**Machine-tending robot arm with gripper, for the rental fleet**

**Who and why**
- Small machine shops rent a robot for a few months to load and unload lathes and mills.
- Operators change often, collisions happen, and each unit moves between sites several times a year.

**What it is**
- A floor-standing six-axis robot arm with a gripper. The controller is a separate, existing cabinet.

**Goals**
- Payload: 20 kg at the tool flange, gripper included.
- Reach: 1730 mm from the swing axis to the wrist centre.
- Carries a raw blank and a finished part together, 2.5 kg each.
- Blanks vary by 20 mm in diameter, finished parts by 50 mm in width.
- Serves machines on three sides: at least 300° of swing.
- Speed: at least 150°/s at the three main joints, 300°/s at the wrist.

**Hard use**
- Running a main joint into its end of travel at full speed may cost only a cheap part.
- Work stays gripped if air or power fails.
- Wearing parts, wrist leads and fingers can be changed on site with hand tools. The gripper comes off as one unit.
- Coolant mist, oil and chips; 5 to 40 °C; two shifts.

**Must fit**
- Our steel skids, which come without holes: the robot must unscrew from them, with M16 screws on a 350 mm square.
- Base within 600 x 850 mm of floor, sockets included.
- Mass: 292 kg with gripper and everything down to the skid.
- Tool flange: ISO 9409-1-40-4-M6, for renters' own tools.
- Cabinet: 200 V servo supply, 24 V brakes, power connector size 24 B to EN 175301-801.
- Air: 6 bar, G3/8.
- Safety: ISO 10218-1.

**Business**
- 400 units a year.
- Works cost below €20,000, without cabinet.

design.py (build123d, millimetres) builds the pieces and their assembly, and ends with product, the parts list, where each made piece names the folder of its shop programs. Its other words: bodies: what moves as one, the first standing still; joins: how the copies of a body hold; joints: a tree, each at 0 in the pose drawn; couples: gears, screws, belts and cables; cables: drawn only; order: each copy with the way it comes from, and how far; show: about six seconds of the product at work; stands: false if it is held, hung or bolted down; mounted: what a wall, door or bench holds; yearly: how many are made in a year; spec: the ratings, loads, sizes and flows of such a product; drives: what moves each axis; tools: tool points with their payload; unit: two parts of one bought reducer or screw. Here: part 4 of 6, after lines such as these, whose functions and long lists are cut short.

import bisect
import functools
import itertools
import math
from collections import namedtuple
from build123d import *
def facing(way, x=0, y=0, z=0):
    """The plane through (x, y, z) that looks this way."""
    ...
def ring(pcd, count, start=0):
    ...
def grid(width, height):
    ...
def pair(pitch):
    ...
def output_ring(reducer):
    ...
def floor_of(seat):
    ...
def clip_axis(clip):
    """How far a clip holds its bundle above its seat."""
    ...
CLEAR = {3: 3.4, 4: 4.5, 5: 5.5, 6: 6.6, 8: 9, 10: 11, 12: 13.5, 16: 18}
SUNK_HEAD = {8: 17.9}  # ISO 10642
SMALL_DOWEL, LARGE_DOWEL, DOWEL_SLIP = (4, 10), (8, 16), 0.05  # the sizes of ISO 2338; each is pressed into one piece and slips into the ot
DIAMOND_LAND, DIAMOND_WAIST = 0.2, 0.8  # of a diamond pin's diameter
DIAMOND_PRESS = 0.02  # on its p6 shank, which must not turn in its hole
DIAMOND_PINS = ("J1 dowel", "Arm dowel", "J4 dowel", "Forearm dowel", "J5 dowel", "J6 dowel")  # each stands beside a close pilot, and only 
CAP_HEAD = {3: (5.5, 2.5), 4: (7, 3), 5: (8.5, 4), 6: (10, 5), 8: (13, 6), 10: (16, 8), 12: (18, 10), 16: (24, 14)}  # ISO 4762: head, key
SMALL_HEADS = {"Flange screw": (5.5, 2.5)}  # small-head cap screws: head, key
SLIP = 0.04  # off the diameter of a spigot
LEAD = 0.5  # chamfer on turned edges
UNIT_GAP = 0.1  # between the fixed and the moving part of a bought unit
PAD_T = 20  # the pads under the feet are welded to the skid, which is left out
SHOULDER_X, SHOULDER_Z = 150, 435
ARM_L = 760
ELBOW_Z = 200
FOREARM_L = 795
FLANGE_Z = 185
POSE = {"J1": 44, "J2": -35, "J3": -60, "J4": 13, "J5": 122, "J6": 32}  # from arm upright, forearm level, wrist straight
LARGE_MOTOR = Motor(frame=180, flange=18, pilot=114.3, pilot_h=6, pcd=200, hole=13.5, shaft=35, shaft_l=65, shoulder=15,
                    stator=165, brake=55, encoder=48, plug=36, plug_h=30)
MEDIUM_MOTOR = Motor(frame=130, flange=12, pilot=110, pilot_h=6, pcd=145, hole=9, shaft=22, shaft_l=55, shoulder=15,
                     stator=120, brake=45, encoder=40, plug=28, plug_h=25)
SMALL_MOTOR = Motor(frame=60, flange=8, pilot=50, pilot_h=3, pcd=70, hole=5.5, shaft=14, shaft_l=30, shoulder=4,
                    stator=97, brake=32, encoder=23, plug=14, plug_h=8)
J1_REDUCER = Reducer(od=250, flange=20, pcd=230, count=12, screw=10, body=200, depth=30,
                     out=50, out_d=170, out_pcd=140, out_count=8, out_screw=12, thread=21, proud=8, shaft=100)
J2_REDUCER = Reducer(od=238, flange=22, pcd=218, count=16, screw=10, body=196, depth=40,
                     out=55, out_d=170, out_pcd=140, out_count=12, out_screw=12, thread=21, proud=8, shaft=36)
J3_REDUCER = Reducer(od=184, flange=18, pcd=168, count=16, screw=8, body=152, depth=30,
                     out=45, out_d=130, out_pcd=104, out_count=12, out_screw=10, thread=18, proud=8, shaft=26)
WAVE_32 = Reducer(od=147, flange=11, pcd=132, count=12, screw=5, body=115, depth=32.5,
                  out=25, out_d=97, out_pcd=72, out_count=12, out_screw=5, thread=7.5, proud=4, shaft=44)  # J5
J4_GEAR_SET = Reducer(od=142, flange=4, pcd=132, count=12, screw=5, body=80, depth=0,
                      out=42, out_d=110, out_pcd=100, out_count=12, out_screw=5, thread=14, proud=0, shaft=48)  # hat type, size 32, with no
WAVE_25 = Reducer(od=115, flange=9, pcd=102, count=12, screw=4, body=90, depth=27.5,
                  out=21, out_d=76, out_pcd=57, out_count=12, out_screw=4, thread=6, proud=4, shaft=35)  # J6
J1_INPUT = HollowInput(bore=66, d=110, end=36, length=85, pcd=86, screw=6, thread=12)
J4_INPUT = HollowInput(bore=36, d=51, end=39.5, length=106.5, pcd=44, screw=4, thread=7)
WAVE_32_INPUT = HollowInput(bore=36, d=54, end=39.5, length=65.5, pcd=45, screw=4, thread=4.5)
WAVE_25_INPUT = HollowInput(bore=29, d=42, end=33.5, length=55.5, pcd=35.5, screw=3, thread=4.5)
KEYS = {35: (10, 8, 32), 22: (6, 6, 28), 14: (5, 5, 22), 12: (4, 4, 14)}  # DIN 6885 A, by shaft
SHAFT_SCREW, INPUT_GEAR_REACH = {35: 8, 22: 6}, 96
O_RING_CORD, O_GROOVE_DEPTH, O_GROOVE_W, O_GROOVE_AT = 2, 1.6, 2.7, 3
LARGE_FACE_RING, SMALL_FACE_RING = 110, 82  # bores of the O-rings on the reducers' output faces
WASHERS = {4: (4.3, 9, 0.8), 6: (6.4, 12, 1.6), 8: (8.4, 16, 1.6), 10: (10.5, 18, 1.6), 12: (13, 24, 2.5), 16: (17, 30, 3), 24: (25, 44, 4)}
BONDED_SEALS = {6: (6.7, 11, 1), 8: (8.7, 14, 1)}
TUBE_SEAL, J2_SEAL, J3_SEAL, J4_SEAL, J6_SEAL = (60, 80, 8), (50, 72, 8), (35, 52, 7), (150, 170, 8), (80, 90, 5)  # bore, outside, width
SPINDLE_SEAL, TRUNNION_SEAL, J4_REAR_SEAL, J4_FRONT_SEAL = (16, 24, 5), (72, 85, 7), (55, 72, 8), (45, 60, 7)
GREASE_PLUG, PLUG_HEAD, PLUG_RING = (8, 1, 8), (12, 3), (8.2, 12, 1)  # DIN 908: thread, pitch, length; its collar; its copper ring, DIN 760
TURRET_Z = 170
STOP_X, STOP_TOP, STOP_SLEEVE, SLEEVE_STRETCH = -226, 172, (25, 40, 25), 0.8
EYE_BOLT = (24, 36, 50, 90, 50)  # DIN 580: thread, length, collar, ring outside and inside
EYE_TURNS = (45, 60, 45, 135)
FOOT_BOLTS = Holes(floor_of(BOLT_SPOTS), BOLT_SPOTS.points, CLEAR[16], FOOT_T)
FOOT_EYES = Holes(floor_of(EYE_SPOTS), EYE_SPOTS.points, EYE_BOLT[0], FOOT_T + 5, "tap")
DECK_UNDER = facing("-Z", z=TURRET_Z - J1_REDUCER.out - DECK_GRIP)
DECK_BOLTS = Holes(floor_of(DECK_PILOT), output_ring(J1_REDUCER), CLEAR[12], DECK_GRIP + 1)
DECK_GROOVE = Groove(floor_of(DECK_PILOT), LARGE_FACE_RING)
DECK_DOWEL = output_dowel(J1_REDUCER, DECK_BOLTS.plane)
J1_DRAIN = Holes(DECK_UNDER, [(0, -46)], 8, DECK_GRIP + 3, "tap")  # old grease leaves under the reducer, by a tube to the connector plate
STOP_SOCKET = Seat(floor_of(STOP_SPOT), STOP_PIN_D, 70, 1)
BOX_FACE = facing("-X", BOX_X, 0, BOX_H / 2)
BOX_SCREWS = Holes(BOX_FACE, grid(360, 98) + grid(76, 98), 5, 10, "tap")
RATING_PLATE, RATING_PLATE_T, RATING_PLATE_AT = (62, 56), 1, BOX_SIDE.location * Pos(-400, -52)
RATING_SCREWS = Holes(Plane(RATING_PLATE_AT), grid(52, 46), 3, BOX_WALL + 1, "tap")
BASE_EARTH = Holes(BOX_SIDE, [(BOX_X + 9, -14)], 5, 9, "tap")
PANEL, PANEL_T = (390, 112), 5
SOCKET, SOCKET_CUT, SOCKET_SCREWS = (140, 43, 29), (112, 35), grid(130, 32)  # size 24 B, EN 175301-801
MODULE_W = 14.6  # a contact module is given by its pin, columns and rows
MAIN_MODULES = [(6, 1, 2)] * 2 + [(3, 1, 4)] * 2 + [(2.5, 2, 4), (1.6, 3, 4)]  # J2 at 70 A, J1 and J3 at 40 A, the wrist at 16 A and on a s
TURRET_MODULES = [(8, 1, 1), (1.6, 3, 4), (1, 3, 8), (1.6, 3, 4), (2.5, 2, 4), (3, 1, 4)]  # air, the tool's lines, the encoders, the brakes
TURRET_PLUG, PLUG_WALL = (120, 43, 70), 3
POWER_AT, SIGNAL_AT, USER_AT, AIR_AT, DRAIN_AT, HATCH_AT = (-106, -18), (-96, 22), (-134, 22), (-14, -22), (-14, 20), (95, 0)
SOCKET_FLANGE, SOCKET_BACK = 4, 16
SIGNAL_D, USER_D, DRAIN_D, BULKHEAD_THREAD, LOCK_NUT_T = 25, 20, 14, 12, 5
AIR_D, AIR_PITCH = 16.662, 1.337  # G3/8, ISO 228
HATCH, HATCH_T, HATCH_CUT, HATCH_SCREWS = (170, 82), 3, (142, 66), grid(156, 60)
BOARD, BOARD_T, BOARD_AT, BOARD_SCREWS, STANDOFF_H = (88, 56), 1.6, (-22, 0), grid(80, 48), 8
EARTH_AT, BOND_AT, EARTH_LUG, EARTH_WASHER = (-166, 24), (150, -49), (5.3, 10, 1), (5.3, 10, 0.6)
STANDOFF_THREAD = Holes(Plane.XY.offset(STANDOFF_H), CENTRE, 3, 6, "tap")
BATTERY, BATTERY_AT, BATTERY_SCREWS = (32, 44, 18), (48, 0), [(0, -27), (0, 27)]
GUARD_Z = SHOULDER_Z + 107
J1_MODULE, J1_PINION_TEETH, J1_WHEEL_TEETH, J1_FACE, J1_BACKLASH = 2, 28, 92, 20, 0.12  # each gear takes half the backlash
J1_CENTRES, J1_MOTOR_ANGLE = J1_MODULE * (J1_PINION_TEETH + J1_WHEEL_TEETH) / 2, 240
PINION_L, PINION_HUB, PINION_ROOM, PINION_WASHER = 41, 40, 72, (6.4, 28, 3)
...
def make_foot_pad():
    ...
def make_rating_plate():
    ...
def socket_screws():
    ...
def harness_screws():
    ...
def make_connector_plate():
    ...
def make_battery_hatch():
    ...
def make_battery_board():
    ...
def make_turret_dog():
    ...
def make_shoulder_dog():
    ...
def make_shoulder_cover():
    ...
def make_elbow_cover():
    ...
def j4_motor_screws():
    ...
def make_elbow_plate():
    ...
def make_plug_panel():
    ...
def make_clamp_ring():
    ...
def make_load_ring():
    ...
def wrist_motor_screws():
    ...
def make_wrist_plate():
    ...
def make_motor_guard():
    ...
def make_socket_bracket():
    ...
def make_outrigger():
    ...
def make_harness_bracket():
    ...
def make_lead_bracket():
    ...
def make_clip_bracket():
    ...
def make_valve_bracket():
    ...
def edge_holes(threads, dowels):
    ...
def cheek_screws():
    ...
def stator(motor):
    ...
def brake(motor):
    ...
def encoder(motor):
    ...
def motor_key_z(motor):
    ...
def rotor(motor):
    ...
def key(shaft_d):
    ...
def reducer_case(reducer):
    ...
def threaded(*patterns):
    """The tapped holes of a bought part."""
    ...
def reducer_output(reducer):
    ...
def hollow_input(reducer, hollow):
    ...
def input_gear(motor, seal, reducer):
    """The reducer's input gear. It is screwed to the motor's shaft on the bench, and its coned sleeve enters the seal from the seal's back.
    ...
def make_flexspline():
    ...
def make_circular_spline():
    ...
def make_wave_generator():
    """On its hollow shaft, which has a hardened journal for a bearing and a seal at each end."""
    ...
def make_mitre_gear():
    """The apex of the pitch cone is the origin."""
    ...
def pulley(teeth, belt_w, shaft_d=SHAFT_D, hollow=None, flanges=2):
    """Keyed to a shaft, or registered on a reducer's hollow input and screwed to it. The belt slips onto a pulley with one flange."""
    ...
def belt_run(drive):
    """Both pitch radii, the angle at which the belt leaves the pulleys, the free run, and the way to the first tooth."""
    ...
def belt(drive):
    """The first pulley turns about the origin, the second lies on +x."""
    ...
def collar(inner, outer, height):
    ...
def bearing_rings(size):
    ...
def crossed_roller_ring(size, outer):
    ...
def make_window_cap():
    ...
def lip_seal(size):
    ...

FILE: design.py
def face_o_ring(bore_d):
    with BuildPart() as cord:
        Torus((bore_d + O_RING_CORD) / 2, O_RING_CORD / 2)
    return cord.part


def o_ring(seat_d):
    return face_o_ring(seat_d - 2 * O_GROOVE_DEPTH)


# ---- Bought: fasteners and fittings
def hexagon(across, z):
    with BuildSketch(Plane.XY.offset(z)) as shape:
        RegularPolygon(across / 2, 6, major_radius=False)
    return shape.sketch


@functools.cache
def cap_screw(d, length, small_head=None):
    head, socket = small_head or CAP_HEAD[d]
    with BuildPart() as screw:
        spin(broken([(0, -length), (d / 2, -length), (d / 2, 0), (head / 2, 0), (head / 2, d), (0, d)], 1, 4))
        extrude(hexagon(socket, d), -0.55 * d, mode=Mode.SUBTRACT)
    return screw.part


def sunk_screw(d, length):
    head = SUNK_HEAD[d] / 2
    with BuildPart() as screw:
        spin(broken([(0, -length), (d / 2, -length), (d / 2, d / 2 - head), (head, 0), (0, 0)], 1))
        extrude(hexagon(CAP_HEAD[d][1] - 1, 0), -0.4 * d, mode=Mode.SUBTRACT)
    return screw.part


def make_finger_sleeve():
    hole, r, (head, thick) = CLEAR[JAW_THREADS.d] / 2, FINGER_HOLE / 2, SLEEVE_HEAD
    with BuildPart() as sleeve:
        spin(broken([(hole, 0), (r, 0), (r, FINGER_GRIP), (head / 2, FINGER_GRIP), (head / 2, FINGER_GRIP + thick), (hole, FINGER_GRIP + thick)], 1))
    return sleeve.part


def make_grip_stud():
    (d, height, stem), r = GRIP_STUD, STUD_HOLES.d / 2 + 0.15  # the stem is squeezed in its hole
    with BuildPart() as stud:
        spin(broken([(0, -stem), (r, -stem), (r, 0), (d / 2, 0), (d / 2, height), (0, height)], 1, 4))
    return stud.part


def pin(d, length):
    with BuildPart() as rod:
        spin(broken([(0, 0), (d / 2, 0), (d / 2, length), (0, length)], 1, 2))
    return rod.part


def diamond_pin(d, length):
    """Round where it is pressed in. Above an undercut it keeps two lands, and is relieved along x, toward the pilot and away from it."""
    r, shank, half, land, waist = d / 2, (d + DIAMOND_PRESS) / 2, length / 2, DIAMOND_LAND * d / 2, DIAMOND_WAIST * d / 2
    with BuildPart() as rod:
        spin(broken([(0, 0), (shank, 0), (shank, half), (waist, half), (waist, half + LEAD), (r, half + LEAD), (r, length), (0, length)], 1, 6))
        for side in (1, -1):
            relief = [(side * x, y) for x, y in ((land, r), (waist, 0), (land, -r), (d, -r), (d, r))]
            extrude(outline(relief, Plane.XY.offset(half)), half, mode=Mode.SUBTRACT)
    return rod.part


def set_screw(d, length):
    with BuildPart() as screw:
        spin(broken([(0, -length), (d / 2, -length), (d / 2, 0), (0, 0)], 1))
        extrude(hexagon(d / 2, 0), -d / 2, mode=Mode.SUBTRACT)
    return screw.part


def make_quill_lock_screw():
    (d, length), dog, point = QUILL_LOCK, (QUILL_DOG[0] - SLIP) / 2, QUILL_DOG[1]
    with BuildPart() as screw:
        spin(broken([(0, -length), (dog, -length), (dog, point - length), (d / 2, point - length), (d / 2, 0), (0, 0)], 1, 3))
        extrude(hexagon(d / 2, 0), -d / 2, mode=Mode.SUBTRACT)
    return screw.part


def make_grease_plug():
    (d, _, length), (head, height) = GREASE_PLUG, PLUG_HEAD
    with BuildPart() as screw:
        spin(broken([(0, -length), (d / 2, -length), (d / 2, 0), (head / 2, 0), (head / 2, height), (0, height)], 1, 4))
        extrude(hexagon(d / 2, height), -d / 2, mode=Mode.SUBTRACT)
    return screw.part


def make_eye_bolt():
    thread, length, seat, outer, inner = EYE_BOLT
    with BuildPart() as bolt:
        spin(broken([(0, -length), (thread / 2, -length), (thread / 2, 0), (seat / 2, 0), (seat / 2, 5), (4, 12), (0, 12)], 1))
        with Locations(Location((0, 0, outer / 2 + 0.5), (90, 0, 0))):
            Torus((outer + inner) / 4, (outer - inner) / 4)
    return bolt.part


def make_grease_nipple():
    with BuildPart() as nipple:
        spin([(0, -5.5), (3, -5.5), (3, 1), (2.2, 4), (2.2, 6), (3.25, 7.5), (2.2, 10), (0, 10)])
        extrude(hexagon(7, 0), 3)
    return nipple.part


def make_drain_fitting():
    with BuildPart() as fitting:
        spin([(2.5, -7), (J1_DRAIN.d / 2, -7), (J1_DRAIN.d / 2, 0), (6.5, 0), (6.5, FITTING_H), (TUBE_D / 2, FITTING_H), (TUBE_D / 2, 4), (2.5, 4)])
    return fitting.part


def buffer(size):
    d, height, thread, stud = size
    with BuildPart() as cushion:
        spin([(0, -stud), (thread / 2, -stud), (thread / 2, 0), (d / 2, 0), (d / 2, height, 4), (0, height)])
    return cushion.part


def make_cable_entry():
    with BuildPart() as entry:
        with BuildSketch():
            SlotOverall(*ENTRY[:2])
        extrude(amount=ENTRY[2])
        pierce(ENTRY_BORE)
        pierce(CLEAR[ENTRY_SCREWS.d], ENTRY_SCREWS.points)
    return entry.part


def clip_band(clip):
    """Its screw stands at the origin and draws the two legs together; the harness runs along y."""
    with BuildPart() as band:
        with BuildSketch(Plane.XZ):
            add(outline([(3 - clip.offset, 0), (clip.width / 2, 0), (clip.width / 2, 2 * clip.band), (3 - clip.offset, 2 * clip.band)]))
            with Locations((-clip.offset, clip_axis(clip))):
                Circle(clip_axis(clip))
                Circle(clip_axis(clip) - clip.band, mode=Mode.SUBTRACT)
        extrude(amount=clip.width / 2, both=True)
        disc(Plane.XY, WASHERS[clip.screw][0], 2 * clip.band, mode=Mode.SUBTRACT)
    return band.part


def clip_liner(clip):
    with BuildPart() as liner:
        with BuildSketch(Plane.XZ):
            with Locations((-clip.offset, clip_axis(clip))):
                Circle(clip_axis(clip) - clip.band)
                Circle(clip.d / 2, mode=Mode.SUBTRACT)
        extrude(amount=clip.width / 2, both=True)
    return liner.part


def bulkhead(d, hole, length):
    """A fitting that passes through a wall on z = 0 and is held by a nut: conduit gland, round socket, air inlet or drain."""
    with BuildPart() as fitting:
        spin([(0, -BULKHEAD_THREAD), (d / 2, -BULKHEAD_THREAD), (d / 2, 1), (d / 2 + 2, 1), (d / 2 + 2, length, 1.5), (0, length)])
        extrude(hexagon(d + 6, 0), 6)
        pierce(hole)
    return fitting.part


def lock_nut(d):
    with BuildPart() as nut:
        extrude(hexagon(d + 6, 0), LOCK_NUT_T)
        pierce(d)
    return nut.part


def panel_socket(modules):
    (length, width, deep), ends = SOCKET, SOCKET_CUT[0] / 2 + 2
    with BuildPart() as socket:
        extrude(rounded(length, width, 4), SOCKET_FLANGE)
        extrude(rounded(2 * ends, width - 2, 5), deep)
        extrude(rounded(SOCKET_CUT[0] - 1, SOCKET_CUT[1] - 1, 3), -SOCKET_BACK)  # frame of the contact modules, with the earth contacts
        extrude(rounded(*SOCKET_CUT, 3, Plane.XY.offset(deep)), -12, mode=Mode.SUBTRACT)
        for k, (d, columns, rows) in enumerate(modules):
            pins = [tuple(place.position)[:2] for place in GridLocations(12 / columns, 27 / rows, columns, rows)]
            disc(facing("+Z", (k - 2.5) * MODULE_W, 0, deep - 12), d, 9, pins)
        for side in (1, -1):  # locking lever
            extrude(outline([(4, 12), (-30, 20), (-30, 26), (4, 20)], Plane.YZ.offset(side * ends)), side * 1.2)
        extrude(outline([(-26, 20), (-30, 20), (-30, 26), (-26, 25)], Plane.YZ), ends + 1, both=True)
        pierce(CLEAR[4], SOCKET_SCREWS)
    return socket.part


def make_turret_plug():
    """From the rim of its socket; the contact modules in the hood are left out."""
    length, width, height = TURRET_PLUG
    with BuildPart() as hood:
        extrude(rounded(length, width, 5), height - 8)
        chamfer(hood.faces().sort_by(Axis.Z)[-1].edges(), 4)
        disc(Plane.XY.offset(height), GLAND_D + 8, -24)
        extrude(rounded(SOCKET_CUT[0] - 2 * UNIT_GAP, SOCKET_CUT[1] - 2 * UNIT_GAP, 3), -2)
        extrude(rounded(length - 2 * PLUG_WALL, width - 2 * PLUG_WALL, 2, Plane.XY.offset(PLUG_WALL)), height - 20, mode=Mode.SUBTRACT)
        disc(Plane.XY.offset(height), GLAND_D, -20, mode=Mode.SUBTRACT)
    return hood.part


def make_wrist_plug():
    """From the mouth of its coupling nut."""
    (d, length, thread), mouth = WRIST_PLUG, WRIST_SOCKET[0] / 2
    with BuildPart() as body:
        spin(broken([(0, thread), (mouth, thread), (mouth, 0), (d / 2, 0), (d / 2, 12), (mouth + 1, 12), (mouth + 1, length - 10), (mouth - 2, length), (0, length)], 3, 4))
    return body.part


def standoff(across, stud, thread):
    with BuildPart() as post:
        extrude(hexagon(across, 0), thread.plane.origin.Z)
        disc(Plane.XY, thread.d, -stud)
        threaded(thread)
    return post.part


def make_battery():
    with BuildPart() as pack:
        extrude(rounded(*BATTERY[:2], 4), BATTERY[2])
        extrude(rounded(10, 2 * BATTERY_SCREWS[1][1] + 8, 3), 3)
        pierce(CLEAR[3], BATTERY_SCREWS)
    return pack.part


def make_conduit_clamp():
    length, width, height = CLAMP
    side = CLAMP_PITCH / 2 - 5.5
    half = [(length / 2, 0), (length / 2, CLAMP_EAR, 3), (side, CLAMP_EAR), (side, height, 16)]
    with BuildPart() as clamp:
        extrude(outline(half + [(-x, y, *r) for x, y, *r in half[::-1]], Plane.XZ), width / 2, both=True)
        pierce(CONDUIT_D, [(0, height / 2)], Plane.XZ)
        pierce(CLEAR[5], pair(CLAMP_PITCH))
    return clamp.part


def make_valve():
    length, width, height = VALVE
    with BuildPart() as valve:
        extrude(rounded(length, width, 2), height)
        disc(facing("+Y", 0, -width / 2 - SUPPLY_PORT_H, height / 2), 12, width + 2 * SUPPLY_PORT_H)  # the supply runs through; the last port is plugged
        disc(Plane.XY.offset(height), 12, FITTING_H, [(x, 0) for x in VALVE_PORTS])
        disc(Plane.XY.offset(height + FITTING_H), TUBE_D, -10, [(x, 0) for x in VALVE_PORTS], Mode.SUBTRACT)
        pierce(CLEAR[4], VALVE_SCREWS)
    return valve.part


def make_valve_coil():
    with BuildPart() as coil:
        extrude(rounded(VALVE_COIL, COIL_W, 2, facing("+Z", (VALVE[0] + VALVE_COIL) / 2)), VALVE[2] + FITTING_H)
    return coil.part


def make_dress_box():
    length, width, height = DRESS_BOX
    with BuildPart() as box:
        extrude(rounded(length, width, 5), height)
        disc(Plane.XY.offset(height), DRESS_D + 4, FITTING_H, [DRESS_OUTLET])
        disc(Plane.XY.offset(height), 16, SENSOR_PLUG, [DRESS_SOCKET])
        disc(Plane.XY.offset(height), 12, FITTING_H, [(DRESS_PORT_X, y) for y in DRESS_PORTS])
        disc(Plane.XY.offset(height + FITTING_H), TUBE_D, -10, [(DRESS_PORT_X, y) for y in DRESS_PORTS], Mode.SUBTRACT)
        pierce(CLEAR[4], DRESS_BOX_SCREWS)
    return box.part


# ---- Bought: grippers, with the mounting face on z = 0; a jaw's top is its own z = 0
def jaw_section(plane, gap):
    neck, foot, low = JAW[1] / 2 + gap, JAW_FOOT[0] / 2 + gap, -JAW[2]
    half = [(neck, 0), (neck, low + JAW_FOOT[1] + gap), (foot, low + JAW_FOOT[1] + gap), (foot, low - gap)]
    return outline(half + [(-x, y) for x, y in half[::-1]], plane)


def make_jaw():
    with BuildPart() as jaw:
        extrude(jaw_section(Plane.YZ, 0), JAW[0] / 2, both=True)
        extrude(outline(grid(JAW_LUG, JAW_LUG), facing("-Z", z=-JAW[2])), JAW_LUG / 2)  # the piston drives this lug
        disc(Plane.XY, FINGER_SEAT.d - SLIP, FINGER_SEAT.depth - 1)  # centring sleeve
        threaded(JAW_THREADS)
    return jaw.part


def jaw_way(place, stroke):
    extrude(jaw_section(Plane(place * Plane.YZ.location), UNIT_GAP / 2), (JAW[0] + stroke) / 2 + 2, both=True, mode=Mode.SUBTRACT)
    extrude(outline(grid(JAW_LUG + stroke, JAW_LUG + 1), Plane(place)), -JAW[2] - JAW_LUG / 2 - 1, mode=Mode.SUBTRACT)


def chuck_jaws():
    return [Rot(0, 0, turn) * Pos(CHUCK_JAW_AT, 0, CHUCK_H + 2) for turn in (60, 180, 300)]


def slide_jaws():
    return [Rot(0, 0, turn) * Pos(SLIDE_JAW_AT, 0, SLIDE[2] + 2) for turn in (90, 270)]


def make_chuck_body():
    r = CHUCK_D / 2
    with BuildPart() as body:
        with BuildSketch():  # guides of the jaws
            Circle(r - 22)
            with PolarLocations(r / 2, 3, start_angle=60):
                Rectangle(r, CHUCK_GUIDE_W)
            Circle(r - 1, mode=Mode.INTERSECT)
        extrude(amount=CHUCK_H)
        spin([(0, 0), (r, 0, 2), (r, CHUCK_DRUM, 2), (0, CHUCK_DRUM)])  # cylinder
        disc(Plane.XY, GRIPPER_SEAT.d - SLIP, -PILOT_DEPTH)
        disc(facing("-X", 4 - r, 0, CHUCK_DRUM / 2), 12, FITTING_H + 4, GRIPPER_PORTS)
        block = facing("+Z", 0, r + CHUCK_BLOCK[1] / 2 - 4, 4)
        extrude(rounded(*CHUCK_BLOCK[:2], 2, block), CHUCK_BLOCK[2])
        disc(block.offset(CHUCK_BLOCK[2]), 12, FITTING_H, shifted(pair(18), (0, 6)))
        for turn in (-50, -10, 30):
            disc(Plane(Rot(0, 0, turn) * facing("+X", r, 0, CHUCK_HOLE_Z).location), 6, -5, mode=Mode.SUBTRACT)
        for place in chuck_jaws():
            jaw_way(place, CHUCK_STROKE)
        threaded(GRIPPER_THREADS, CHUCK_SENSOR)
    return body.part


def make_slide_body():
    length, width, height = SLIDE
    with BuildPart() as body:
        extrude(rounded(width, length, 4), height)
        disc(Plane.XY, GRIPPER_SEAT.d - SLIP, -PILOT_DEPTH)
        disc(facing("-X", -width / 2, 0, height / 2), 12, FITTING_H, GRIPPER_PORTS)
        for place in slide_jaws():
            jaw_way(place, SLIDE_STROKE)
        threaded(GRIPPER_THREADS, SLIDE_SENSOR, JAW_SENSOR)
    return body.part


def make_sensor():
    with BuildPart() as sensor:
        extrude(rounded(*SENSOR[:2], 4), SENSOR[2])
        chamfer(sensor.faces().sort_by(Axis.Z)[-1].edges(), 2)
        disc(facing("+X", SENSOR[0] / 2, 0, SENSOR[2] / 2), 12, SENSOR_PLUG)
        pierce(CLEAR[4], SENSOR_SCREWS)
    return sensor.part


FLIP = Rot(180, 0, 0)
BASE = Pos(0, 0, PAD_T) * Rot(0, 0, -90)
TURRET = BASE * Rot(0, 0, POSE["J1"])
ARM = TURRET * Pos(SHOULDER_X, 0, SHOULDER_Z) * Rot(0, POSE["J2"], 0)
ELBOW = ARM * Pos(0, 0, ARM_L) * Rot(0, -POSE["J3"], 0)
FOREARM = ELBOW * Pos(FOREARM_L, 0, ELBOW_Z) * Rot(POSE["J4"], 0, 0)
YOKE = FOREARM * Rot(0, 90 - POSE["J5"], 0)
TOOL = YOKE * Pos(0, 0, FLANGE_Z) * Rot(0, 0, POSE["J6"])


def up(z):
    return Pos(0, 0, z)


def turned(degrees):
    return Rot(0, 0, degrees)


def at(frame, points, z=0):
    return [frame * Pos(x, y, z) for x, y in points]


def on(frame, holes, grip=0):
    """Places for the screws of a pattern, with their heads so far above its face."""
    return at(frame * holes.plane.location, holes.points, grip)


def in_groove(frame, groove):
    return frame * groove.plane.location * up(O_RING_CORD / 2 - O_GROOVE_DEPTH)


def motor_key(frame, motor):
    return frame * key_plane(motor.shaft, motor_key_z(motor)).location


def belt_place(first_pulley, drive):
    return first_pulley * up(pulley_middle(drive.width)) * turned(-drive.phase)


def second_pulley(first_pulley, drive, facing_back=FLIP):
    _, far, leave, run, first = belt_run(drive)
    groove = math.degrees(leave - (first - run) % BELT_PITCH / far)
    return belt_place(first_pulley, drive) * Pos(drive.centres, 0) * turned(groove) * facing_back * up(-pulley_middle(drive.width))


PANEL_AT = BASE * BOX_FACE.location
HARNESS_FOOT = PANEL_AT * Pos(*HARNESS_AT) * FLIP * turned(90)
LEAD_FOOT = TURRET * LEAD_BRACKET_SCREWS.plane.location * turned(90) * Pos(0, -BRACKET_HEEL)
CLIPS = [foot * facing(way, across, y, z).location * turned(turn)
         for (foot, way, y, turn), (across, z) in zip(((HARNESS_FOOT, "+Y", BRACKET_T, 180), (LEAD_FOOT, "-Y", -LEAD_SPACER[2], 0)), CLIP_THREADS)]
EARTHS = [PANEL_AT * Pos(*EARTH_AT) * FLIP, PANEL_AT * Pos(*BOND_AT, PANEL_T), *on(BASE, BASE_EARTH)]
DRAIN, = on(BASE, J1_DRAIN)
BUFFERS = [TURRET * holes.plane.location for holes in BUFFER_HOLES]
ELBOW_BUFFERS = [ARM * holes.plane.location for holes in ELBOW_BUFFER_HOLES]
HATCH_INSIDE = PANEL_AT * Pos(*HATCH_AT, PANEL_T) * FLIP
J1_UNIT, J1_MOTOR = TURRET * J1_SEAT.plane.location, TURRET * J1_MOTOR_FACE.location
J1_WHEEL = TURRET * up(TURRET_Z + J1_INPUT.end) * turned(J1_MOTOR_ANGLE + 180 / J1_WHEEL_TEETH)
J1_PINION = J1_MOTOR * up(-MEDIUM_MOTOR.shoulder - PINION_L)
J2_UNIT, J2_MOTOR = TURRET * J2_SEAT.plane.location, TURRET * J2_MOTOR_FACE.location * FLIP * turned(90)
J3_UNIT, J3_MOTOR = ELBOW * J3_SEAT.plane.location, ELBOW * J3_MOTOR_FACE.location * FLIP * turned(90)
J4_UNIT, ELBOW_PLATE = ELBOW * J4_FACE.location, ELBOW * BARREL_BACK.location
J4_PULLEY = J4_UNIT * up(-J4_INPUT.end) * FLIP
J4_MOTOR_PULLEY = second_pulley(J4_PULLEY * turned(180), J4_DRIVE)
HUB = FOREARM * facing("+X", FOREARM_X[0] - HUB_T).location
J4_BEARING_AT = ELBOW * floor_of(J4_BEARING_SEAT).location
SEAL_RING = J4_BEARING_AT * up(J4_BEARING[2])
J4_REAR_AT, J4_FRONT_AT = J4_UNIT * up(-J4_REAR_BEARING[2]), HUB * up(HUB_BEARING_Z)
PANEL_POSTS, PLUG_PANEL = at(ELBOW_PLATE, PANEL_POSTS_AT, PLATE_T), ELBOW_PLATE * up(PLATE_T + PANEL_POST[1])
WRIST_SOCKETS = [PLUG_PANEL * turned(turn) * Pos(PLUG_PANEL_R, 0) * FLIP for turn in PLUG_ANGLES]
WRIST_PLUGS = [place * FLIP * up(BULKHEAD_THREAD - WRIST_PLUG[2]) for place in WRIST_SOCKETS]
CLIP_BRACKET_FOOT = PLUG_PANEL * turned(CLIP_BRACKET_TURN) * Pos(0, clip_axis(WRIST_CLIP), PLUG_PANEL_T)
CLIP_BAR_FOOT = FOREARM * HEAD_BACK.location * Pos(*CLIP_BAR_AT, PLATE_T)
WRIST_CLIPS = [CLIP_BRACKET_FOOT * facing("-Y", WRIST_CLIP.offset, 0, WRIST_CLIP_Z).location, CLIP_BAR_FOOT * CLIP_BAR_THREAD.plane.location * up(WRIST_SPACER[2]) * turned(180)]
HOSE_POST, CABLE_ENTRY = ELBOW * HOSE_POST_SEAT.plane.location, ELBOW * ENTRY_SCREWS.plane.location
DRIVES = [FOREARM * Plane((0, side * SHAFT_Y, 0), x_dir=(0, side, 0), z_dir=(-1, 0, 0)).location for side in (-1, 1)]  # J5, J6
J5_MITRE, IDLER = (FOREARM * Plane((0, side * SHAFT_Y, 0), x_dir=(-1, 0, 0), z_dir=(0, side, 0)).location * turned(MITRE_TURN) for side in (-1, 1))
DRIVE_PULLEYS = [place * up(pulley_start(DRIVE_SPAN)) for place in DRIVES]
WRIST_MOTOR_PULLEYS = [second_pulley(place, WRIST_DRIVE) for place in DRIVE_PULLEYS]
IDLER_PULLEY = IDLER * up(pulley_start(IDLER_SPAN))
CROSS_PULLEY = second_pulley(IDLER_PULLEY, YOKE_DRIVE, Location())
CROSS = CROSS_PULLEY * up(-pulley_start(CROSS_SPAN))
CROSS_TURN = Plane(YOKE).z_dir.get_signed_angle(Plane(CROSS).x_dir, Plane(CROSS).z_dir)
J6_MITRE = YOKE * up(CROSS_Z) * turned(90 + MITRE_TURN - CROSS_TURN)

J5_UNIT, J6_UNIT = YOKE * facing("+Y", y=J5_UNIT_Y).location, YOKE * J6_SEAT.plane.location
J5_OUTPUT = FOREARM * facing("+Y", y=J5_UNIT_Y).location
TRUNNION = YOKE * facing("+Y", y=SHAFT_Y).location
ROLLER_POST = on(TRUNNION, ROLLER_THREAD)[0] * turned(90) * Pos(-ECCENTRIC, 0)
YOKE_BEARING_AT = floor_of(HEAD_BEARING_SEAT).location
MEDIUM_MOTORS = [J1_MOTOR * FLIP, J3_MOTOR]
SMALL_MOTORS = [ELBOW_PLATE * Pos(-J4_CENTRES, 0, PLATE_T) * FLIP * turned(-90),
                *(FOREARM * facing("+X", FOREARM_X[1], 0, side * WRIST_MOTOR_Z).location * turned(90 * side) for side in (-1, 1))]
SMALL_ROTORS = [Plane(motor.position, x_dir=Plane(wheel).x_dir, z_dir=Plane(motor).z_dir).location
                for motor, wheel in zip(SMALL_MOTORS, (J4_MOTOR_PULLEY, *WRIST_MOTOR_PULLEYS))]
MITRES = [*DRIVES, IDLER, CROSS, J5_MITRE, J6_MITRE]
PULLEYS = [*DRIVE_PULLEYS, IDLER_PULLEY, CROSS_PULLEY]
SPINDLES = list(zip(MITRES, (DRIVE_SPAN, DRIVE_SPAN, IDLER_SPAN, CROSS_SPAN)))
BEARINGS = [place * up(QUILL_START + z) for place, span in SPINDLES for z in (0, span - BEARING[2])]
HUBS = [(MITRES, SHAFT_D, MITRE_SCREW_Z), (PULLEYS, SHAFT_D, PULLEY_HUB_L / 2), ((*WRIST_MOTOR_PULLEYS, J4_MOTOR_PULLEY), SMALL_MOTOR.shaft, PULLEY_HUB_L / 2)]
SET_SCREWS = [place * key_plane(d, z).location * up(KEYS[d][1] + SET_SCREW[1]) for places, d, z in HUBS for place in places]
SHAFT_KEYS = [place * key_plane(SHAFT_D, z).location for places, z in ((MITRES, MITRE_KEY_Z), (PULLEYS, PULLEY_KEY_Z)) for place in places]
LOCK_SCREWS = [FOREARM * holes.plane.location * up(SHAFT_Y + (QUILL_D - SLIP) / 2 + QUILL_LOCK[1] - QUILL_DOG[1] - HEAD_SIDE) for holes in QUILL_LOCKS]
WINDOW_CAPS = [FOREARM * window.plane.location * up(-2) for window in BELT_WINDOWS]
SOCKET_FOOT = TURRET * SOCKET_BRACKET_SCREWS.plane.location * turned(90) * Pos(0, -BRACKET_HEEL)
TURRET_SOCKET = SOCKET_FOOT * facing("+Y", 0, BRACKET_T, SOCKET_Z).location * turned(-90)
OUTRIGGER_FOOT = TURRET * OUTRIGGER_SCREWS.plane.location * Pos(-OUTRIGGER_REACH, OUTRIGGER_ASIDE, BRACKET_T) * FLIP * turned(-90)
GLANDS = [TURRET_SOCKET * up(SOCKET[2] + TURRET_PLUG[2]), HOSE_POST * up(HOSE_POST_L)]
CLAMPS = [*(ARM * holes.plane.location for holes in ARM_CLAMP_SCREWS), FOREARM * DRESS_GUIDE_SCREWS.plane.location,
          OUTRIGGER_FOOT * facing("-Y", z=OUTRIGGER_DROP).location * turned(CONDUIT_DIVE - 90)]
VALVE_FOOT = ELBOW * J3_MOTOR_FACE.location * Pos(VALVE_BRACKET_SCREWS.points[0][0] + BRACKET_HEEL, -VALVE_DROP) * turned(90)
VALVES = at(VALVE_FOOT * Plane.XZ.location, VALVE_AT)
COILS = [place for valve in VALVES for place in at(valve, COILS_AT)]
DRESS_BOXES = [VALVE_FOOT * Plane.XZ.location * Pos(*DRESS_BOX_AT), TOOL * facing("-Z", 0, TOOL_BOX_Y, TOOL_POST_H).location * turned(-90)]
SLOPES = [TOOL * up(TOOL_POST_H + CHEEK_H) * turned(turn) * Rot(-45, 0, 0) for turn in (180, 0)]
CHUCK, SLIDER = SLOPES[0] * Pos(0, CENTRIC_PLATE[0]) * turned(180), SLOPES[1] * Pos(0, PARALLEL_PLATE[0])
CHUCK_JAWS, SLIDE_JAWS = [CHUCK * place for place in chuck_jaws()], [SLIDER * place for place in slide_jaws()]
GRIP_PADS = [place * facing("+X", GRIP_PAD_X, 0, GRIP_PAD_Z).location for place in CHUCK_JAWS]
FINGER_BACKS = [place * FINGER_BACK_SCREWS.plane.location for place in CHUCK_JAWS]
COUPLING_SCREWS = [TOOL * holes.plane.location for holes in COUPLING_HOLES]
CHEEKS = [TOOL * facing(way, side * TOOL_W / 2, 0, TOOL_POST_H).location for way, side in (("+X", 1), ("-X", -1))]
CHEEKS[1] *= turned(180)
SENSORS = [unit * holes.plane.location for unit, holes in ((CHUCK, CHUCK_SENSOR), (SLIDER, SLIDE_SENSOR), (SLIDER, JAW_SENSOR))]
GREASE_NIPPLES = [*on(TURRET, J1_GREASE), *on(TURRET, J2_GREASE), *on(ELBOW, J3_GREASE)]
GREASE_PLUGS = ([ARM * floor_of(seat).location for seat in ARM_DRAIN_SPOTS]
                + [frame * holes.plane.location * up(-holes.sunk) for frame, ports in ((FOREARM, HEAD_GREASE), (YOKE, YOKE_GREASE)) for holes in ports])

# Dowel pins: size, the body that they move with, and their places in the pieces that they are pressed into
DOWELS = {
    "J1 dowel": (LARGE_DOWEL, "base", {"Base-1": on(BASE, DECK_DOWEL)}),
    "Arm dowel": (LARGE_DOWEL, "lower arm", {"Lower arm-1": [place for holes in ARM_DOWELS for place in on(ARM, holes)]}),
    "Elbow plate dowel": (SMALL_DOWEL, "elbow", {"Elbow housing-1": on(ELBOW, ELBOW_PLATE_DOWELS)}),
    "J4 dowel": (SMALL_DOWEL, "forearm", {"Forearm hub-1": on(HUB, HUB_DOWELS[0])}),
    "Forearm dowel": (LARGE_DOWEL, "forearm", {"Forearm hub-1": [place * turned(90) for place in on(HUB, HUB_DOWELS[1])]}),
    "J5 dowel": (SMALL_DOWEL, "forearm", {"Wrist head-1": on(FOREARM, J5_DOWEL)}),
    "J6 dowel": (SMALL_DOWEL, "tool", {"Tool flange-1": on(TOOL, J6_DOWEL)}),
    "Post dowel": (SMALL_DOWEL, "tool", {"Tool adapter-1": on(TOOL, ADAPTER_DOWEL), "Tool post-1": on(TOOL, TOOL_POST_DOWELS)}),
    "Cheek dowel": (SMALL_DOWEL, "tool", {plate: [place for holes in edge_holes([], points) for place in on(frame, holes)] for plate, frame, points in (
        ("Tool base-1", TOOL * up(TOOL_POST_H), BASE_EDGE_DOWELS), ("Centric plate-1", SLOPES[0] * up(-TOOL_PLATE_T), PLATE_EDGE_DOWELS),
        ("Parallel plate-1", SLOPES[1] * up(-TOOL_PLATE_T), PLATE_EDGE_DOWELS))}),
}

# Socket cap screws, ISO 4762, 12.9, all fitted with medium threadlocker: thread, length, the body that they move with, and their places
SCREWS = {
    "Foot bolt": (16, 55, "base", on(BASE, FOOT_BOLTS, WASHERS[16][2])),
    "Rating plate screw": (3, 6, "base", on(BASE, RATING_SCREWS, RATING_PLATE_T)),
    "Plate screw": (5, 12, "base", on(BASE, BOX_SCREWS, PANEL_T)),
    "Socket screw": (4, 8, "base", at(PANEL_AT, socket_screws(), PANEL_T + SOCKET_FLANGE)),
    "Earth screw": (5, 6, "base", [place * up(EARTH_WASHER[2] + EARTH_LUG[2]) for place in EARTHS]),
    "Harness bracket screw": (5, 10, "base", [place * FLIP for place in at(PANEL_AT, harness_screws(), -BRACKET_T)]),
    "Harness clamp screw": (6, 8, "base", [CLIPS[0] * up(2 * HARNESS_CLIP.band)]),
    "Hatch screw": (4, 8, "base", at(PANEL_AT, shifted(HATCH_SCREWS, HATCH_AT), PANEL_T + HATCH_T)),
    "Board screw": (3, 6, "base", at(HATCH_INSIDE, shifted(BOARD_SCREWS, BOARD_AT), STANDOFF_H + BOARD_T)),
    "Battery screw": (3, 6, "base", at(HATCH_INSIDE, shifted(BATTERY_SCREWS, BATTERY_AT), 3)),
    "J1 carrier screw": (12, 45, "base", at(BASE * DECK_UNDER.location, DECK_BOLTS.points)),
    "J1 case screw": (10, 35, "turret", on(TURRET, J1_CASE_SCREWS, J1_REDUCER.flange)),
    "J1 wheel screw": (6, 20, "J1 input", at(J1_WHEEL, ring(J1_INPUT.pcd, 6), J1_FACE / 2)),
    "J1 pinion screw": (6, 16, "J1 rotor", [J1_PINION * FLIP * up(PINION_WASHER[2])]),
    "J1 motor screw": (8, 25, "turret", on(TURRET, J1_MOTOR_SCREWS, MEDIUM_MOTOR.flange)),
    "Turret dog screw": (10, 35, "turret", on(TURRET, TURRET_DOG_SCREWS, DOG_T)),
    "Guard screw": (6, 14, "turret", at(TURRET, GUARD_FIXINGS, GUARD_Z + BRACKET_T)),
    "Socket bracket screw": (6, 12, "turret", on(TURRET, SOCKET_BRACKET_SCREWS, BRACKET_T)),
    "Turret socket screw": (4, 10, "turret", at(TURRET_SOCKET, SOCKET_SCREWS, SOCKET_FLANGE)),
    "Outrigger screw": (8, 16, "turret", on(TURRET, OUTRIGGER_SCREWS, BRACKET_T)),
    "Outrigger clamp screw": (5, 25, "turret", at(CLAMPS[3], pair(CLAMP_PITCH), CLAMP_EAR)),
    "Lead bracket screw": (5, 12, "turret", on(TURRET, LEAD_BRACKET_SCREWS, BRACKET_T)),
    "Lead clamp screw": (6, 16, "turret", [CLIPS[1] * up(2 * HARNESS_CLIP.band)]),
    "J2 case screw": (10, 40, "turret", on(TURRET, J2_CASE_SCREWS, J2_REDUCER.flange)),
    "J2 motor screw": (12, 35, "turret", on(TURRET, J2_MOTOR_SCREWS, LARGE_MOTOR.flange)),
    "J2 gear screw": (8, 110, "J2 rotor", [J2_MOTOR * up(LARGE_MOTOR.shaft_l + INPUT_GEAR_REACH + BONDED_SEALS[8][2])]),
    "J2 carrier screw": (12, 35, "lower arm", at(ARM * SHOULDER_BOLTS.plane.location * FLIP, SHOULDER_BOLTS.points, ARM_GRIP + WASHERS[12][2])),
    "J3 carrier screw": (10, 35, "lower arm", at(ARM * ELBOW_BOLTS.plane.location * FLIP, ELBOW_BOLTS.points, ARM_GRIP + WASHERS[10][2])),
    "Shoulder cover screw": (5, 12, "lower arm", on(ARM, SHOULDER_COVER_SCREWS, COVER_T)),
    "Elbow cover screw": (5, 12, "lower arm", on(ARM, ELBOW_COVER_SCREWS, COVER_T)),
    "Shoulder dog screw": (6, 20, "lower arm", on(ARM, ARM_DOG_SCREWS, ARM_DOG_T)),
    "Clamp screw": (5, 30, "lower arm", [place for clamp in CLAMPS[:2] for place in at(clamp, pair(CLAMP_PITCH), CLAMP_EAR)]),
    "J3 case screw": (8, 35, "elbow", on(ELBOW, J3_CASE_SCREWS, J3_REDUCER.flange)),
    "J3 motor screw": (8, 25, "elbow", on(ELBOW, J3_MOTOR_SCREWS, MEDIUM_MOTOR.flange)),
    "J3 gear screw": (6, 110, "J3 rotor", [J3_MOTOR * up(MEDIUM_MOTOR.shaft_l + INPUT_GEAR_REACH + BONDED_SEALS[6][2])]),
    "Valve bracket screw": (6, 16, "elbow", on(ELBOW, VALVE_BRACKET_SCREWS, BRACKET_T)),
    "Valve screw": (4, 25, "elbow", [place for valve in VALVES for place in at(valve, VALVE_SCREWS, VALVE[2])]),
    "Elbow box screw": (4, 35, "elbow", at(DRESS_BOXES[0], DRESS_BOX_SCREWS, DRESS_BOX[2])),
    "Conduit post screw": (6, 20, "elbow", on(ELBOW, HOSE_POST_SCREWS, HOSE_POST_FLANGE[1])),
    "Cable entry screw": (4, 20, "elbow", on(ELBOW, ENTRY_SCREWS, ENTRY[2])),
    "Elbow plate screw": (5, 20, "elbow", on(ELBOW, ELBOW_PLATE_SCREWS, PLATE_T)),
    "Hood screw": (5, 25, "elbow", on(ELBOW, HOOD_SCREWS, PLATE_T + HOOD_FLANGE)),
    "Plug panel screw": (5, 16, "elbow", at(PLUG_PANEL, PANEL_POSTS_AT, PLUG_PANEL_T + BRACKET_T)),
    "Rear clip screw": (4, 6, "elbow", [WRIST_CLIPS[0] * up(2 * WRIST_CLIP.band)]),
    "J4 case screw": (5, 16, "elbow", on(ELBOW, J4_CASE_SCREWS, J4_GEAR_SET.flange)),
    "Seal ring screw": (5, 30, "elbow", at(SEAL_RING, SEAL_RING_SCREWS.points, SEAL_RING_T)),
    "J4 motor screw": (4, 16, "elbow", at(ELBOW_PLATE, j4_motor_screws(), PLATE_T + SMALL_MOTOR.flange + WASHERS[4][2])),
    "J4 pulley screw": (4, 25, "J4 input", at(J4_PULLEY, ring(J4_INPUT.pcd, 6), pulley_length(BELT_W))),
    "J4 output screw": (5, 30, "forearm", on(HUB, HUB_BOLTS, -HUB_BOLTS.sunk)),
    "Clamp ring screw": (4, 12, "forearm", at(HUB * up(HUB_JOURNAL) * FLIP, CLAMP_RING_SCREWS.points, CLAMP_RING[2])),
    "Forearm screw": (8, 25, "forearm", on(HUB, HUB_THREADS, FLANGE_T + WASHERS[8][2])),
    "Dress guide screw": (5, 30, "forearm", on(FOREARM, DRESS_GUIDE_SCREWS, CLAMP_EAR)),
    "Wrist screw": (6, 35, "forearm", on(FOREARM, HEAD_SCREWS, PLATE_T + FLANGE_T + WASHERS[6][2])),
    "Wrist plate screw": (4, 16, "forearm", on(FOREARM, WRIST_PLATE_SCREWS, PLATE_T)),
    "Clip bar screw": (4, 16, "forearm", on(CLIP_BAR_FOOT, CLIP_BAR_SCREWS, PLATE_T)),
    "Front clip screw": (4, 35, "forearm", [WRIST_CLIPS[1] * up(2 * WRIST_CLIP.band)]),
    "Wrist motor screw": (4, 16, "forearm", at(FOREARM * HEAD_BACK.location, wrist_motor_screws(), PLATE_T + SMALL_MOTOR.flange + WASHERS[4][2])),
    "J5 output screw": (5, 16, "forearm", at(J5_OUTPUT, output_ring(WAVE_32), WAVE_32.out + HEAD_GRIP + LOAD_RING[2])),
    "J5 plug screw": (4, 8, "J5 input", at(J5_MITRE, ring(WAVE_32_INPUT.pcd, 6), J5_INPUT_END + PLUG_FLANGE)),
    "J5 case screw": (5, 20, "yoke", on(YOKE, J5_CASE_SCREWS, WAVE_32.flange)),
    "Wrist cap screw": (5, 25, "yoke", on(J5_UNIT * FLIP, CAP_BOLTS)),
    "Trunnion screw": (4, 14, "yoke", on(YOKE, TRUNNION_SCREWS, QUILL_FLANGE_T)),
    "Quill screw": (4, 16, "yoke", on(YOKE, CROSS_SCREWS, QUILL_FLANGE_T)),
    "Roller screw": (5, 30, "yoke", on(ROLLER_POST, ROLLER_POST_HOLES[0])),
    "Belt cover screw": (4, 12, "yoke", on(YOKE, BELT_COVER_SCREWS, BELT_COVER_T)),
    "Nose screw": (4, 25, "yoke", on(J6_UNIT * up(WAVE_25.flange), NOSE_BOLTS, -NOSE_BOLTS.sunk)),
    "J6 plug screw": (3, 8, "J6 input", at(J6_MITRE * up(MITRE_BACK) * FLIP, ring(WAVE_25_INPUT.pcd, 6))),
    "Flange screw": (4, 8, "tool", on(TOOL, FLANGE_BOLTS, -FLANGE_BOLTS.sunk)),

    "Tool screw": (6, 20, "tool", on(TOOL, TOOL_SCREWS, ADAPTER_T)),
    "Tool base screw": (6, 20, "tool", on(TOOL, TOOL_POST_SCREWS, TOOL_PLATE_T)),
    "Tool box screw": (4, 40, "tool", at(DRESS_BOXES[1], DRESS_BOX_SCREWS, DRESS_BOX[2])),
    "Cheek screw": (5, 16, "tool", [place for cheek in CHEEKS for place in at(cheek, cheek_screws(), CHEEK_T)]),
    "Gripper screw": (8, 20, "tool", [place for unit in (CHUCK, SLIDER) for place in on(unit, GRIPPER_THREADS, TOOL_PLATE_T)]),
    "Sensor screw": (4, 30, "tool", [place for unit in SENSORS for place in at(unit, SENSOR_SCREWS, SENSOR[2])]),
    "Finger screw": (6, 20, None, [place for jaw in CHUCK_JAWS + SLIDE_JAWS for place in on(jaw, JAW_THREADS, FINGER_GRIP + WASHERS[6][2])]),
    "Pad screw": (4, 40, None, [place for pad in GRIP_PADS for place in on(pad, GRIP_PAD_SCREWS, GRIP_PAD_GRIP)]),
    "Finger back screw": (4, 20, None, [place for jaw in CHUCK_JAWS for place in on(jaw, FINGER_BACK_SCREWS, FINGER_BACK_T)]),
}


def screws(name):
    d, length, _, places = SCREWS[name]
    return each(places, cap_screw(d, length, SMALL_HEADS.get(name)))


def dowel_seats(name):
    return [(piece, place) for piece, places in DOWELS[name][2].items() for place in places]


def dowels(name):
    d, length = DOWELS[name][0]
    return each([place * up(-length / 2) for _, place in dowel_seats(name)], (diamond_pin if name in DIAMOND_PINS else pin)(d, length))


def under(*names, sizes=WASHERS):
    """A washer or seal under each of these screws."""
    return each([place * FLIP for name in names for place in SCREWS[name][3]], collar(*sizes[SCREWS[names[0]][0]]))


def each(places, piece):
    return [place * piece for place in places]


if __name__ == "__main__":
    inner_ring, outer_ring = bearing_rings(BEARING)
    yoke_inner_ring, yoke_outer_ring = bearing_rings(YOKE_BEARING)
    roller_inner_ring, roller_outer_ring = bearing_rings(ROLLER)
    rear_inner_ring, rear_outer_ring = bearing_rings(J4_REAR_BEARING)
    front_inner_ring, front_outer_ring = bearing_rings(J4_FRONT_BEARING)
    jaw, sensor = make_jaw(), make_sensor()
    assembly = Compound(children=[
        *each(at(BASE, FOOT_BOLTS.points, -PAD_T), make_foot_pad()),  # Foot pad
        BASE * make_base(),  # Base-1
        *under("Foot bolt"),  # Foot washer
        *each(on(BASE, FOOT_EYES), collar(*WASHERS[24])),  # Eye washer
        *each([place * turned(turn + 90) for place, turn in zip(on(BASE, FOOT_EYES, WASHERS[24][2]), EYE_TURNS)], make_eye_bolt()),  # Eye bolt
        BASE * floor_of(STOP_SOCKET).location * make_stop_pin(),  # Stop pin-1
        BASE * Pos(STOP_X, 0, STOP_TOP - STOP_SLEEVE[2]) * collar(*STOP_SLEEVE),  # Stop sleeve-1
        BASE * RATING_PLATE_AT * make_rating_plate(),  # Rating plate-1
        DRAIN * make_drain_fitting(),  # Drain fitting-1
        BASE * DECK_UNDER.location * FLIP * make_cable_tube(),  # Cable tube-1
        PANEL_AT * make_connector_plate(),  # Connector plate-1
        PANEL_AT * Pos(*POWER_AT, PANEL_T) * panel_socket(MAIN_MODULES),  # Main socket-1
        PANEL_AT * Pos(*SIGNAL_AT, PANEL_T) * bulkhead(SIGNAL_D, 19, 24),  # Encoder socket-1
        PANEL_AT * Pos(*SIGNAL_AT) * FLIP * lock_nut(SIGNAL_D),  # Encoder socket nut-1
        PANEL_AT * Pos(*USER_AT, PANEL_T) * bulkhead(USER_D, 10, 22),  # User socket-1
        PANEL_AT * Pos(*USER_AT) * FLIP * lock_nut(USER_D),  # User socket nut-1
        PANEL_AT * Pos(*AIR_AT, PANEL_T) * bulkhead(AIR_D, TUBE_D, 18),  # Air inlet-1
        PANEL_AT * Pos(*AIR_AT) * FLIP * lock_nut(AIR_D),  # Air inlet nut-1
        PANEL_AT * Pos(*DRAIN_AT, PANEL_T) * bulkhead(DRAIN_D, TUBE_D, 14),  # Drain outlet-1
        PANEL_AT * Pos(*DRAIN_AT) * FLIP * lock_nut(DRAIN_D),  # Drain outlet nut-1
        *each(EARTHS, collar(*EARTH_WASHER)),  # Earth washer
        *each([place * up(EARTH_WASHER[2]) for place in EARTHS], collar(*EARTH_LUG)),  # Earth lug
        HARNESS_FOOT * make_harness_bracket(),  # Harness bracket-1
        LEAD_FOOT * make_lead_bracket(),  # Lead bracket-1
        CLIPS[1] * FLIP * collar(*LEAD_SPACER),  # Lead spacer-1
        *each(CLIPS, clip_band(HARNESS_CLIP)),  # Harness clip
        *each(CLIPS, clip_liner(HARNESS_CLIP)),  # Harness clip liner
        HATCH_INSIDE * FLIP * make_battery_hatch(),  # Battery hatch-1
        *each(at(HATCH_INSIDE, shifted(BOARD_SCREWS, BOARD_AT)), standoff(5.5, HATCH_T, STANDOFF_THREAD)),  # Standoff
        HATCH_INSIDE * Pos(*BOARD_AT, STANDOFF_H) * make_battery_board(),  # Battery board-1
        HATCH_INSIDE * Pos(*BATTERY_AT) * make_battery(),  # Battery-1
        BASE * J1_SEAT.plane.location * reducer_output(J1_REDUCER),  # J1 reducer carrier-1
        J1_UNIT * reducer_case(J1_REDUCER),  # J1 reducer case-1
        J1_WHEEL * up(-J1_INPUT.end) * FLIP * hollow_input(J1_REDUCER, J1_INPUT),  # J1 reducer input-1
        J1_UNIT * up(-O_GROOVE_AT) * o_ring(J1_REDUCER.body),  # J1 O-ring-1
        *each([in_groove(BASE, DECK_GROOVE), in_groove(ARM, SHOULDER_GROOVE)], face_o_ring(LARGE_FACE_RING)),  # Large face O-ring
        J1_WHEEL * make_j1_wheel(),  # J1 wheel-1
        J1_PINION * make_j1_pinion(),  # J1 pinion-1
        J1_PINION * FLIP * collar(*PINION_WASHER),  # Pinion washer-1
        TURRET * make_turret(),  # Turret-1
        TURRET * floor_of(TUBE_SEAL_SEAT).location * up(TUBE_SEAL[2]) * FLIP * lip_seal(TUBE_SEAL),  # Tube seal-1
        TURRET * TURRET_DOG_SCREWS.plane.location * make_turret_dog(),  # Turret dog-1
        BUFFERS[0] * buffer(REAR_BUFFER),  # Rear buffer-1
        BUFFERS[1] * buffer(BUFFER),  # Buffer-1
        *each(GREASE_NIPPLES, make_grease_nipple()),  # Grease nipple
        *each(GREASE_PLUGS, collar(*PLUG_RING)),  # Plug ring
        *each([place * up(PLUG_RING[2]) for place in GREASE_PLUGS], make_grease_plug()),  # Grease plug
        *each(MEDIUM_MOTORS, stator(MEDIUM_MOTOR)),  # Medium stator
        *each(MEDIUM_MOTORS, rotor(MEDIUM_MOTOR)),  # Medium rotor
        *each(MEDIUM_MOTORS, brake(MEDIUM_MOTOR)),  # Medium brake
        *each(MEDIUM_MOTORS, encoder(MEDIUM_MOTOR)),  # Medium encoder
        *each([motor_key(place, MEDIUM_MOTOR) for place in MEDIUM_MOTORS], key(MEDIUM_MOTOR.shaft)),  # Medium key
        *each([place * up(O_GROOVE_AT) for place in MEDIUM_MOTORS], o_ring(MEDIUM_MOTOR.pilot)),  # Medium O-ring
        J2_MOTOR * stator(LARGE_MOTOR),  # Large stator-1
        J2_MOTOR * rotor(LARGE_MOTOR),  # Large rotor-1
        J2_MOTOR * brake(LARGE_MOTOR),  # Large brake-1
        J2_MOTOR * encoder(LARGE_MOTOR),  # Large encoder-1
        motor_key(J2_MOTOR, LARGE_MOTOR) * key(LARGE_MOTOR.shaft),  # Large key-1
        J2_MOTOR * up(O_GROOVE_AT) * o_ring(LARGE_MOTOR.pilot),  # Large O-ring-1
        TURRET * floor_of(J2_SEAL_SEAT).location * lip_seal(J2_SEAL),  # J2 seal-1
        J2_MOTOR * input_gear(LARGE_MOTOR, J2_SEAL, J2_REDUCER),  # J2 reducer input-1
        *under("J2 gear screw", sizes=BONDED_SEALS),  # J2 bonded seal
        J2_UNIT * reducer_case(J2_REDUCER),  # J2 reducer case-1
        J2_UNIT * turned(POSE["J2"]) * reducer_output(J2_REDUCER),  # J2 reducer carrier-1
        J2_UNIT * up(-O_GROOVE_AT) * o_ring(J2_REDUCER.body),  # J2 O-ring-1
        TURRET * POST_HOLE.plane.location * up(STUD_L / 2) * pin(POST_HOLE.d, -STUD_L),  # Post stud-1
        TURRET * POST_HOLE.plane.location * make_guard_post(),  # Guard post-1
        TURRET * Pos(GUARD_X, GUARD_Y[0], GUARD_Z + BRACKET_T) * Rot(0, 180, 0) * make_motor_guard(),  # Motor guard-1
        SOCKET_FOOT * make_socket_bracket(),  # Socket bracket-1
        TURRET_SOCKET * panel_socket(TURRET_MODULES),  # Turret socket-1
        TURRET_SOCKET * up(SOCKET[2]) * make_turret_plug(),  # Turret plug-1
        *each(GLANDS, bulkhead(GLAND_D, CONDUIT_D, GLAND_L)),  # Conduit gland
        OUTRIGGER_FOOT * make_outrigger(),  # Outrigger-1
        ARM * make_lower_arm(),  # Lower arm-1
        *under("J2 carrier screw"),  # J2 washer
        *under("J3 carrier screw"),  # J3 washer
        ARM * SHOULDER_COVER_SCREWS.plane.location * make_shoulder_cover(),  # Shoulder cover-1
        ARM * ELBOW_COVER_SCREWS.plane.location * make_elbow_cover(),  # Elbow cover-1
        ARM * ARM_DOG_SCREWS.plane.location * make_shoulder_dog(),  # Shoulder dog-1
        *each(CLAMPS, make_conduit_clamp()),  # Conduit clamp
        ELBOW * make_elbow_housing(),  # Elbow housing-1
        HOSE_POST * make_conduit_post(),  # Conduit post-1
        *each(ELBOW_BUFFERS, buffer(BUFFER)),  # Elbow buffer
        CABLE_ENTRY * make_cable_entry(),  # Cable entry-1
        ELBOW * floor_of(J3_SEAL_SEAT).location * lip_seal(J3_SEAL),  # J3 seal-1
        J3_MOTOR * input_gear(MEDIUM_MOTOR, J3_SEAL, J3_REDUCER),  # J3 reducer input-1
        *under("J3 gear screw", sizes=BONDED_SEALS),  # J3 bonded seal
        *each([in_groove(ARM, ELBOW_GROOVE), in_groove(FOREARM, J5_GROOVE)], face_o_ring(SMALL_FACE_RING)),  # Small face O-ring
        J3_UNIT * reducer_case(J3_REDUCER),  # J3 reducer case-1
        J3_UNIT * turned(POSE["J3"]) * reducer_output(J3_REDUCER),  # J3 reducer carrier-1
        J3_UNIT * up(-O_GROOVE_AT) * o_ring(J3_REDUCER.body),  # J3 O-ring-1
        VALVE_FOOT * make_valve_bracket(),  # Valve bracket-1
        *each(VALVES, make_valve()),  # Valve
        *each(COILS, make_valve_coil()),  # Valve coil
        *each(DRESS_BOXES, make_dress_box()),  # Dress box
        J4_UNIT * make_flexspline(),  # J4 flexspline-1
        J4_UNIT * make_wave_generator(),  # J4 wave generator-1
        J4_UNIT * turned(POSE["J4"]) * make_circular_spline(),  # J4 circular spline-1
        J4_REAR_AT * rear_inner_ring,  # J4 rear bearing inner ring-1
        J4_REAR_AT * rear_outer_ring,  # J4 rear bearing outer ring-1
        J4_FRONT_AT * front_inner_ring,  # J4 front bearing inner ring-1
        J4_FRONT_AT * front_outer_ring,  # J4 front bearing outer ring-1
        ELBOW * floor_of(J4_REAR_SEAL_SEAT).location * lip_seal(J4_REAR_SEAL),  # J4 rear seal-1
        HUB * up(HUB_SEAL_Z) * lip_seal(J4_FRONT_SEAL),  # J4 front seal-1
        J4_PULLEY * pulley(J4_INPUT_TEETH, BELT_W, hollow=J4_INPUT),  # J4 input pulley-1
        J4_MOTOR_PULLEY * pulley(J4_MOTOR_TEETH, BELT_W, SMALL_MOTOR.shaft, flanges=1),  # J4 motor pulley-1
        belt_place(J4_PULLEY * turned(180), J4_DRIVE) * belt(J4_DRIVE),  # J4 belt-1
        ELBOW_PLATE * make_elbow_plate(),  # Elbow plate-1
        ELBOW_PLATE * up(PLATE_T) * FLIP * make_cable_guide(),  # Cable guide-1
        *each(PANEL_POSTS, standoff(PANEL_POST[0], PANEL_POST[2], PANEL_POST_THREAD)),  # Panel standoff
        PLUG_PANEL * make_plug_panel(),  # Plug panel-1
        *each(WRIST_SOCKETS, bulkhead(*WRIST_SOCKET)),  # Wrist socket
        *each([place * FLIP * up(PLUG_PANEL_T) for place in WRIST_SOCKETS], lock_nut(WRIST_SOCKET[0])),  # Wrist socket nut
        *each(WRIST_PLUGS, make_wrist_plug()),  # Wrist plug
        CLIP_BRACKET_FOOT * make_clip_bracket(),  # Clip bracket-1
        *each(WRIST_CLIPS, clip_band(WRIST_CLIP)),  # Wrist clip
        *each(WRIST_CLIPS, clip_liner(WRIST_CLIP)),  # Wrist clip liner
        ELBOW_PLATE * up(PLATE_T) * make_elbow_hood(),  # Elbow hood-1
        *each(SMALL_MOTORS, stator(SMALL_MOTOR)),  # Small stator
        *each(SMALL_ROTORS, rotor(SMALL_MOTOR)),  # Small rotor
        *each(SMALL_MOTORS, brake(SMALL_MOTOR)),  # Small brake
        *each(SMALL_MOTORS, encoder(SMALL_MOTOR)),  # Small encoder
        *each([motor_key(place, SMALL_MOTOR) for place in SMALL_ROTORS], key(SMALL_MOTOR.shaft)),  # Small key
        *under("J4 motor screw", "Wrist motor screw"),  # Motor washer
        J4_BEARING_AT * crossed_roller_ring(J4_BEARING, outer=True),  # J4 bearing outer ring-1
        HUB * up(HUB_JOURNAL) * crossed_roller_ring(J4_BEARING, outer=False),  # J4 bearing inner ring-1
        HUB * up(HUB_JOURNAL) * FLIP * make_clamp_ring(),  # Clamp ring-1
        SEAL_RING * make_seal_ring(),  # Seal ring-1
        SEAL_RING * up(SEAL_RING_T - J4_SEAL[2]) * lip_seal(J4_SEAL),  # J4 seal-1
        HUB * make_forearm_hub(),  # Forearm hub-1
        FOREARM * make_forearm(),  # Forearm-1
        *under("Forearm screw"),  # Forearm washer
        *under("Wrist screw"),  # Wrist washer
        FOREARM * HEAD_BACK.location * make_wrist_plate(),  # Wrist plate-1
        CLIP_BAR_FOOT * make_clip_bar(),  # Clip bar-1
        WRIST_CLIPS[1] * FLIP * collar(*WRIST_SPACER),  # Wrist spacer-1
        *each(on(FOREARM, HEAD_DOWELS, -9), pin(*DOWEL)),  # Wrist dowel
        FOREARM * make_wrist_head(),  # Wrist head-1
        *each(WINDOW_CAPS, make_window_cap()),  # Window cap
        FOREARM * floor_of(J5_SPOT).location * make_load_ring(),  # Load ring-1
        *each(DRIVES, make_drive_quill()),  # Drive quill
        *each(LOCK_SCREWS, make_quill_lock_screw()),  # Quill lock screw
        *each(DRIVES, make_drive_shaft()),  # Drive shaft
        *each(MITRES, make_mitre_gear()),  # Mitre gear
        *each(DRIVE_PULLEYS, pulley(WRIST_TEETH, WRIST_BELT_W)),  # Pulley
        IDLER_PULLEY * pulley(PULLEY_TEETH, BELT_W),  # Idler pulley-1
        CROSS_PULLEY * pulley(PULLEY_TEETH, BELT_W, flanges=1),  # Cross pulley-1
        *each(WRIST_MOTOR_PULLEYS, pulley(WRIST_MOTOR_TEETH, WRIST_BELT_W, SMALL_MOTOR.shaft, flanges=1)),  # Motor pulley

        *each(SHAFT_KEYS, key(SHAFT_D)),  # Shaft key
        *each(SET_SCREWS, set_screw(*SET_SCREW)),  # Set screw
        *each(BEARINGS, inner_ring),  # Bearing inner ring
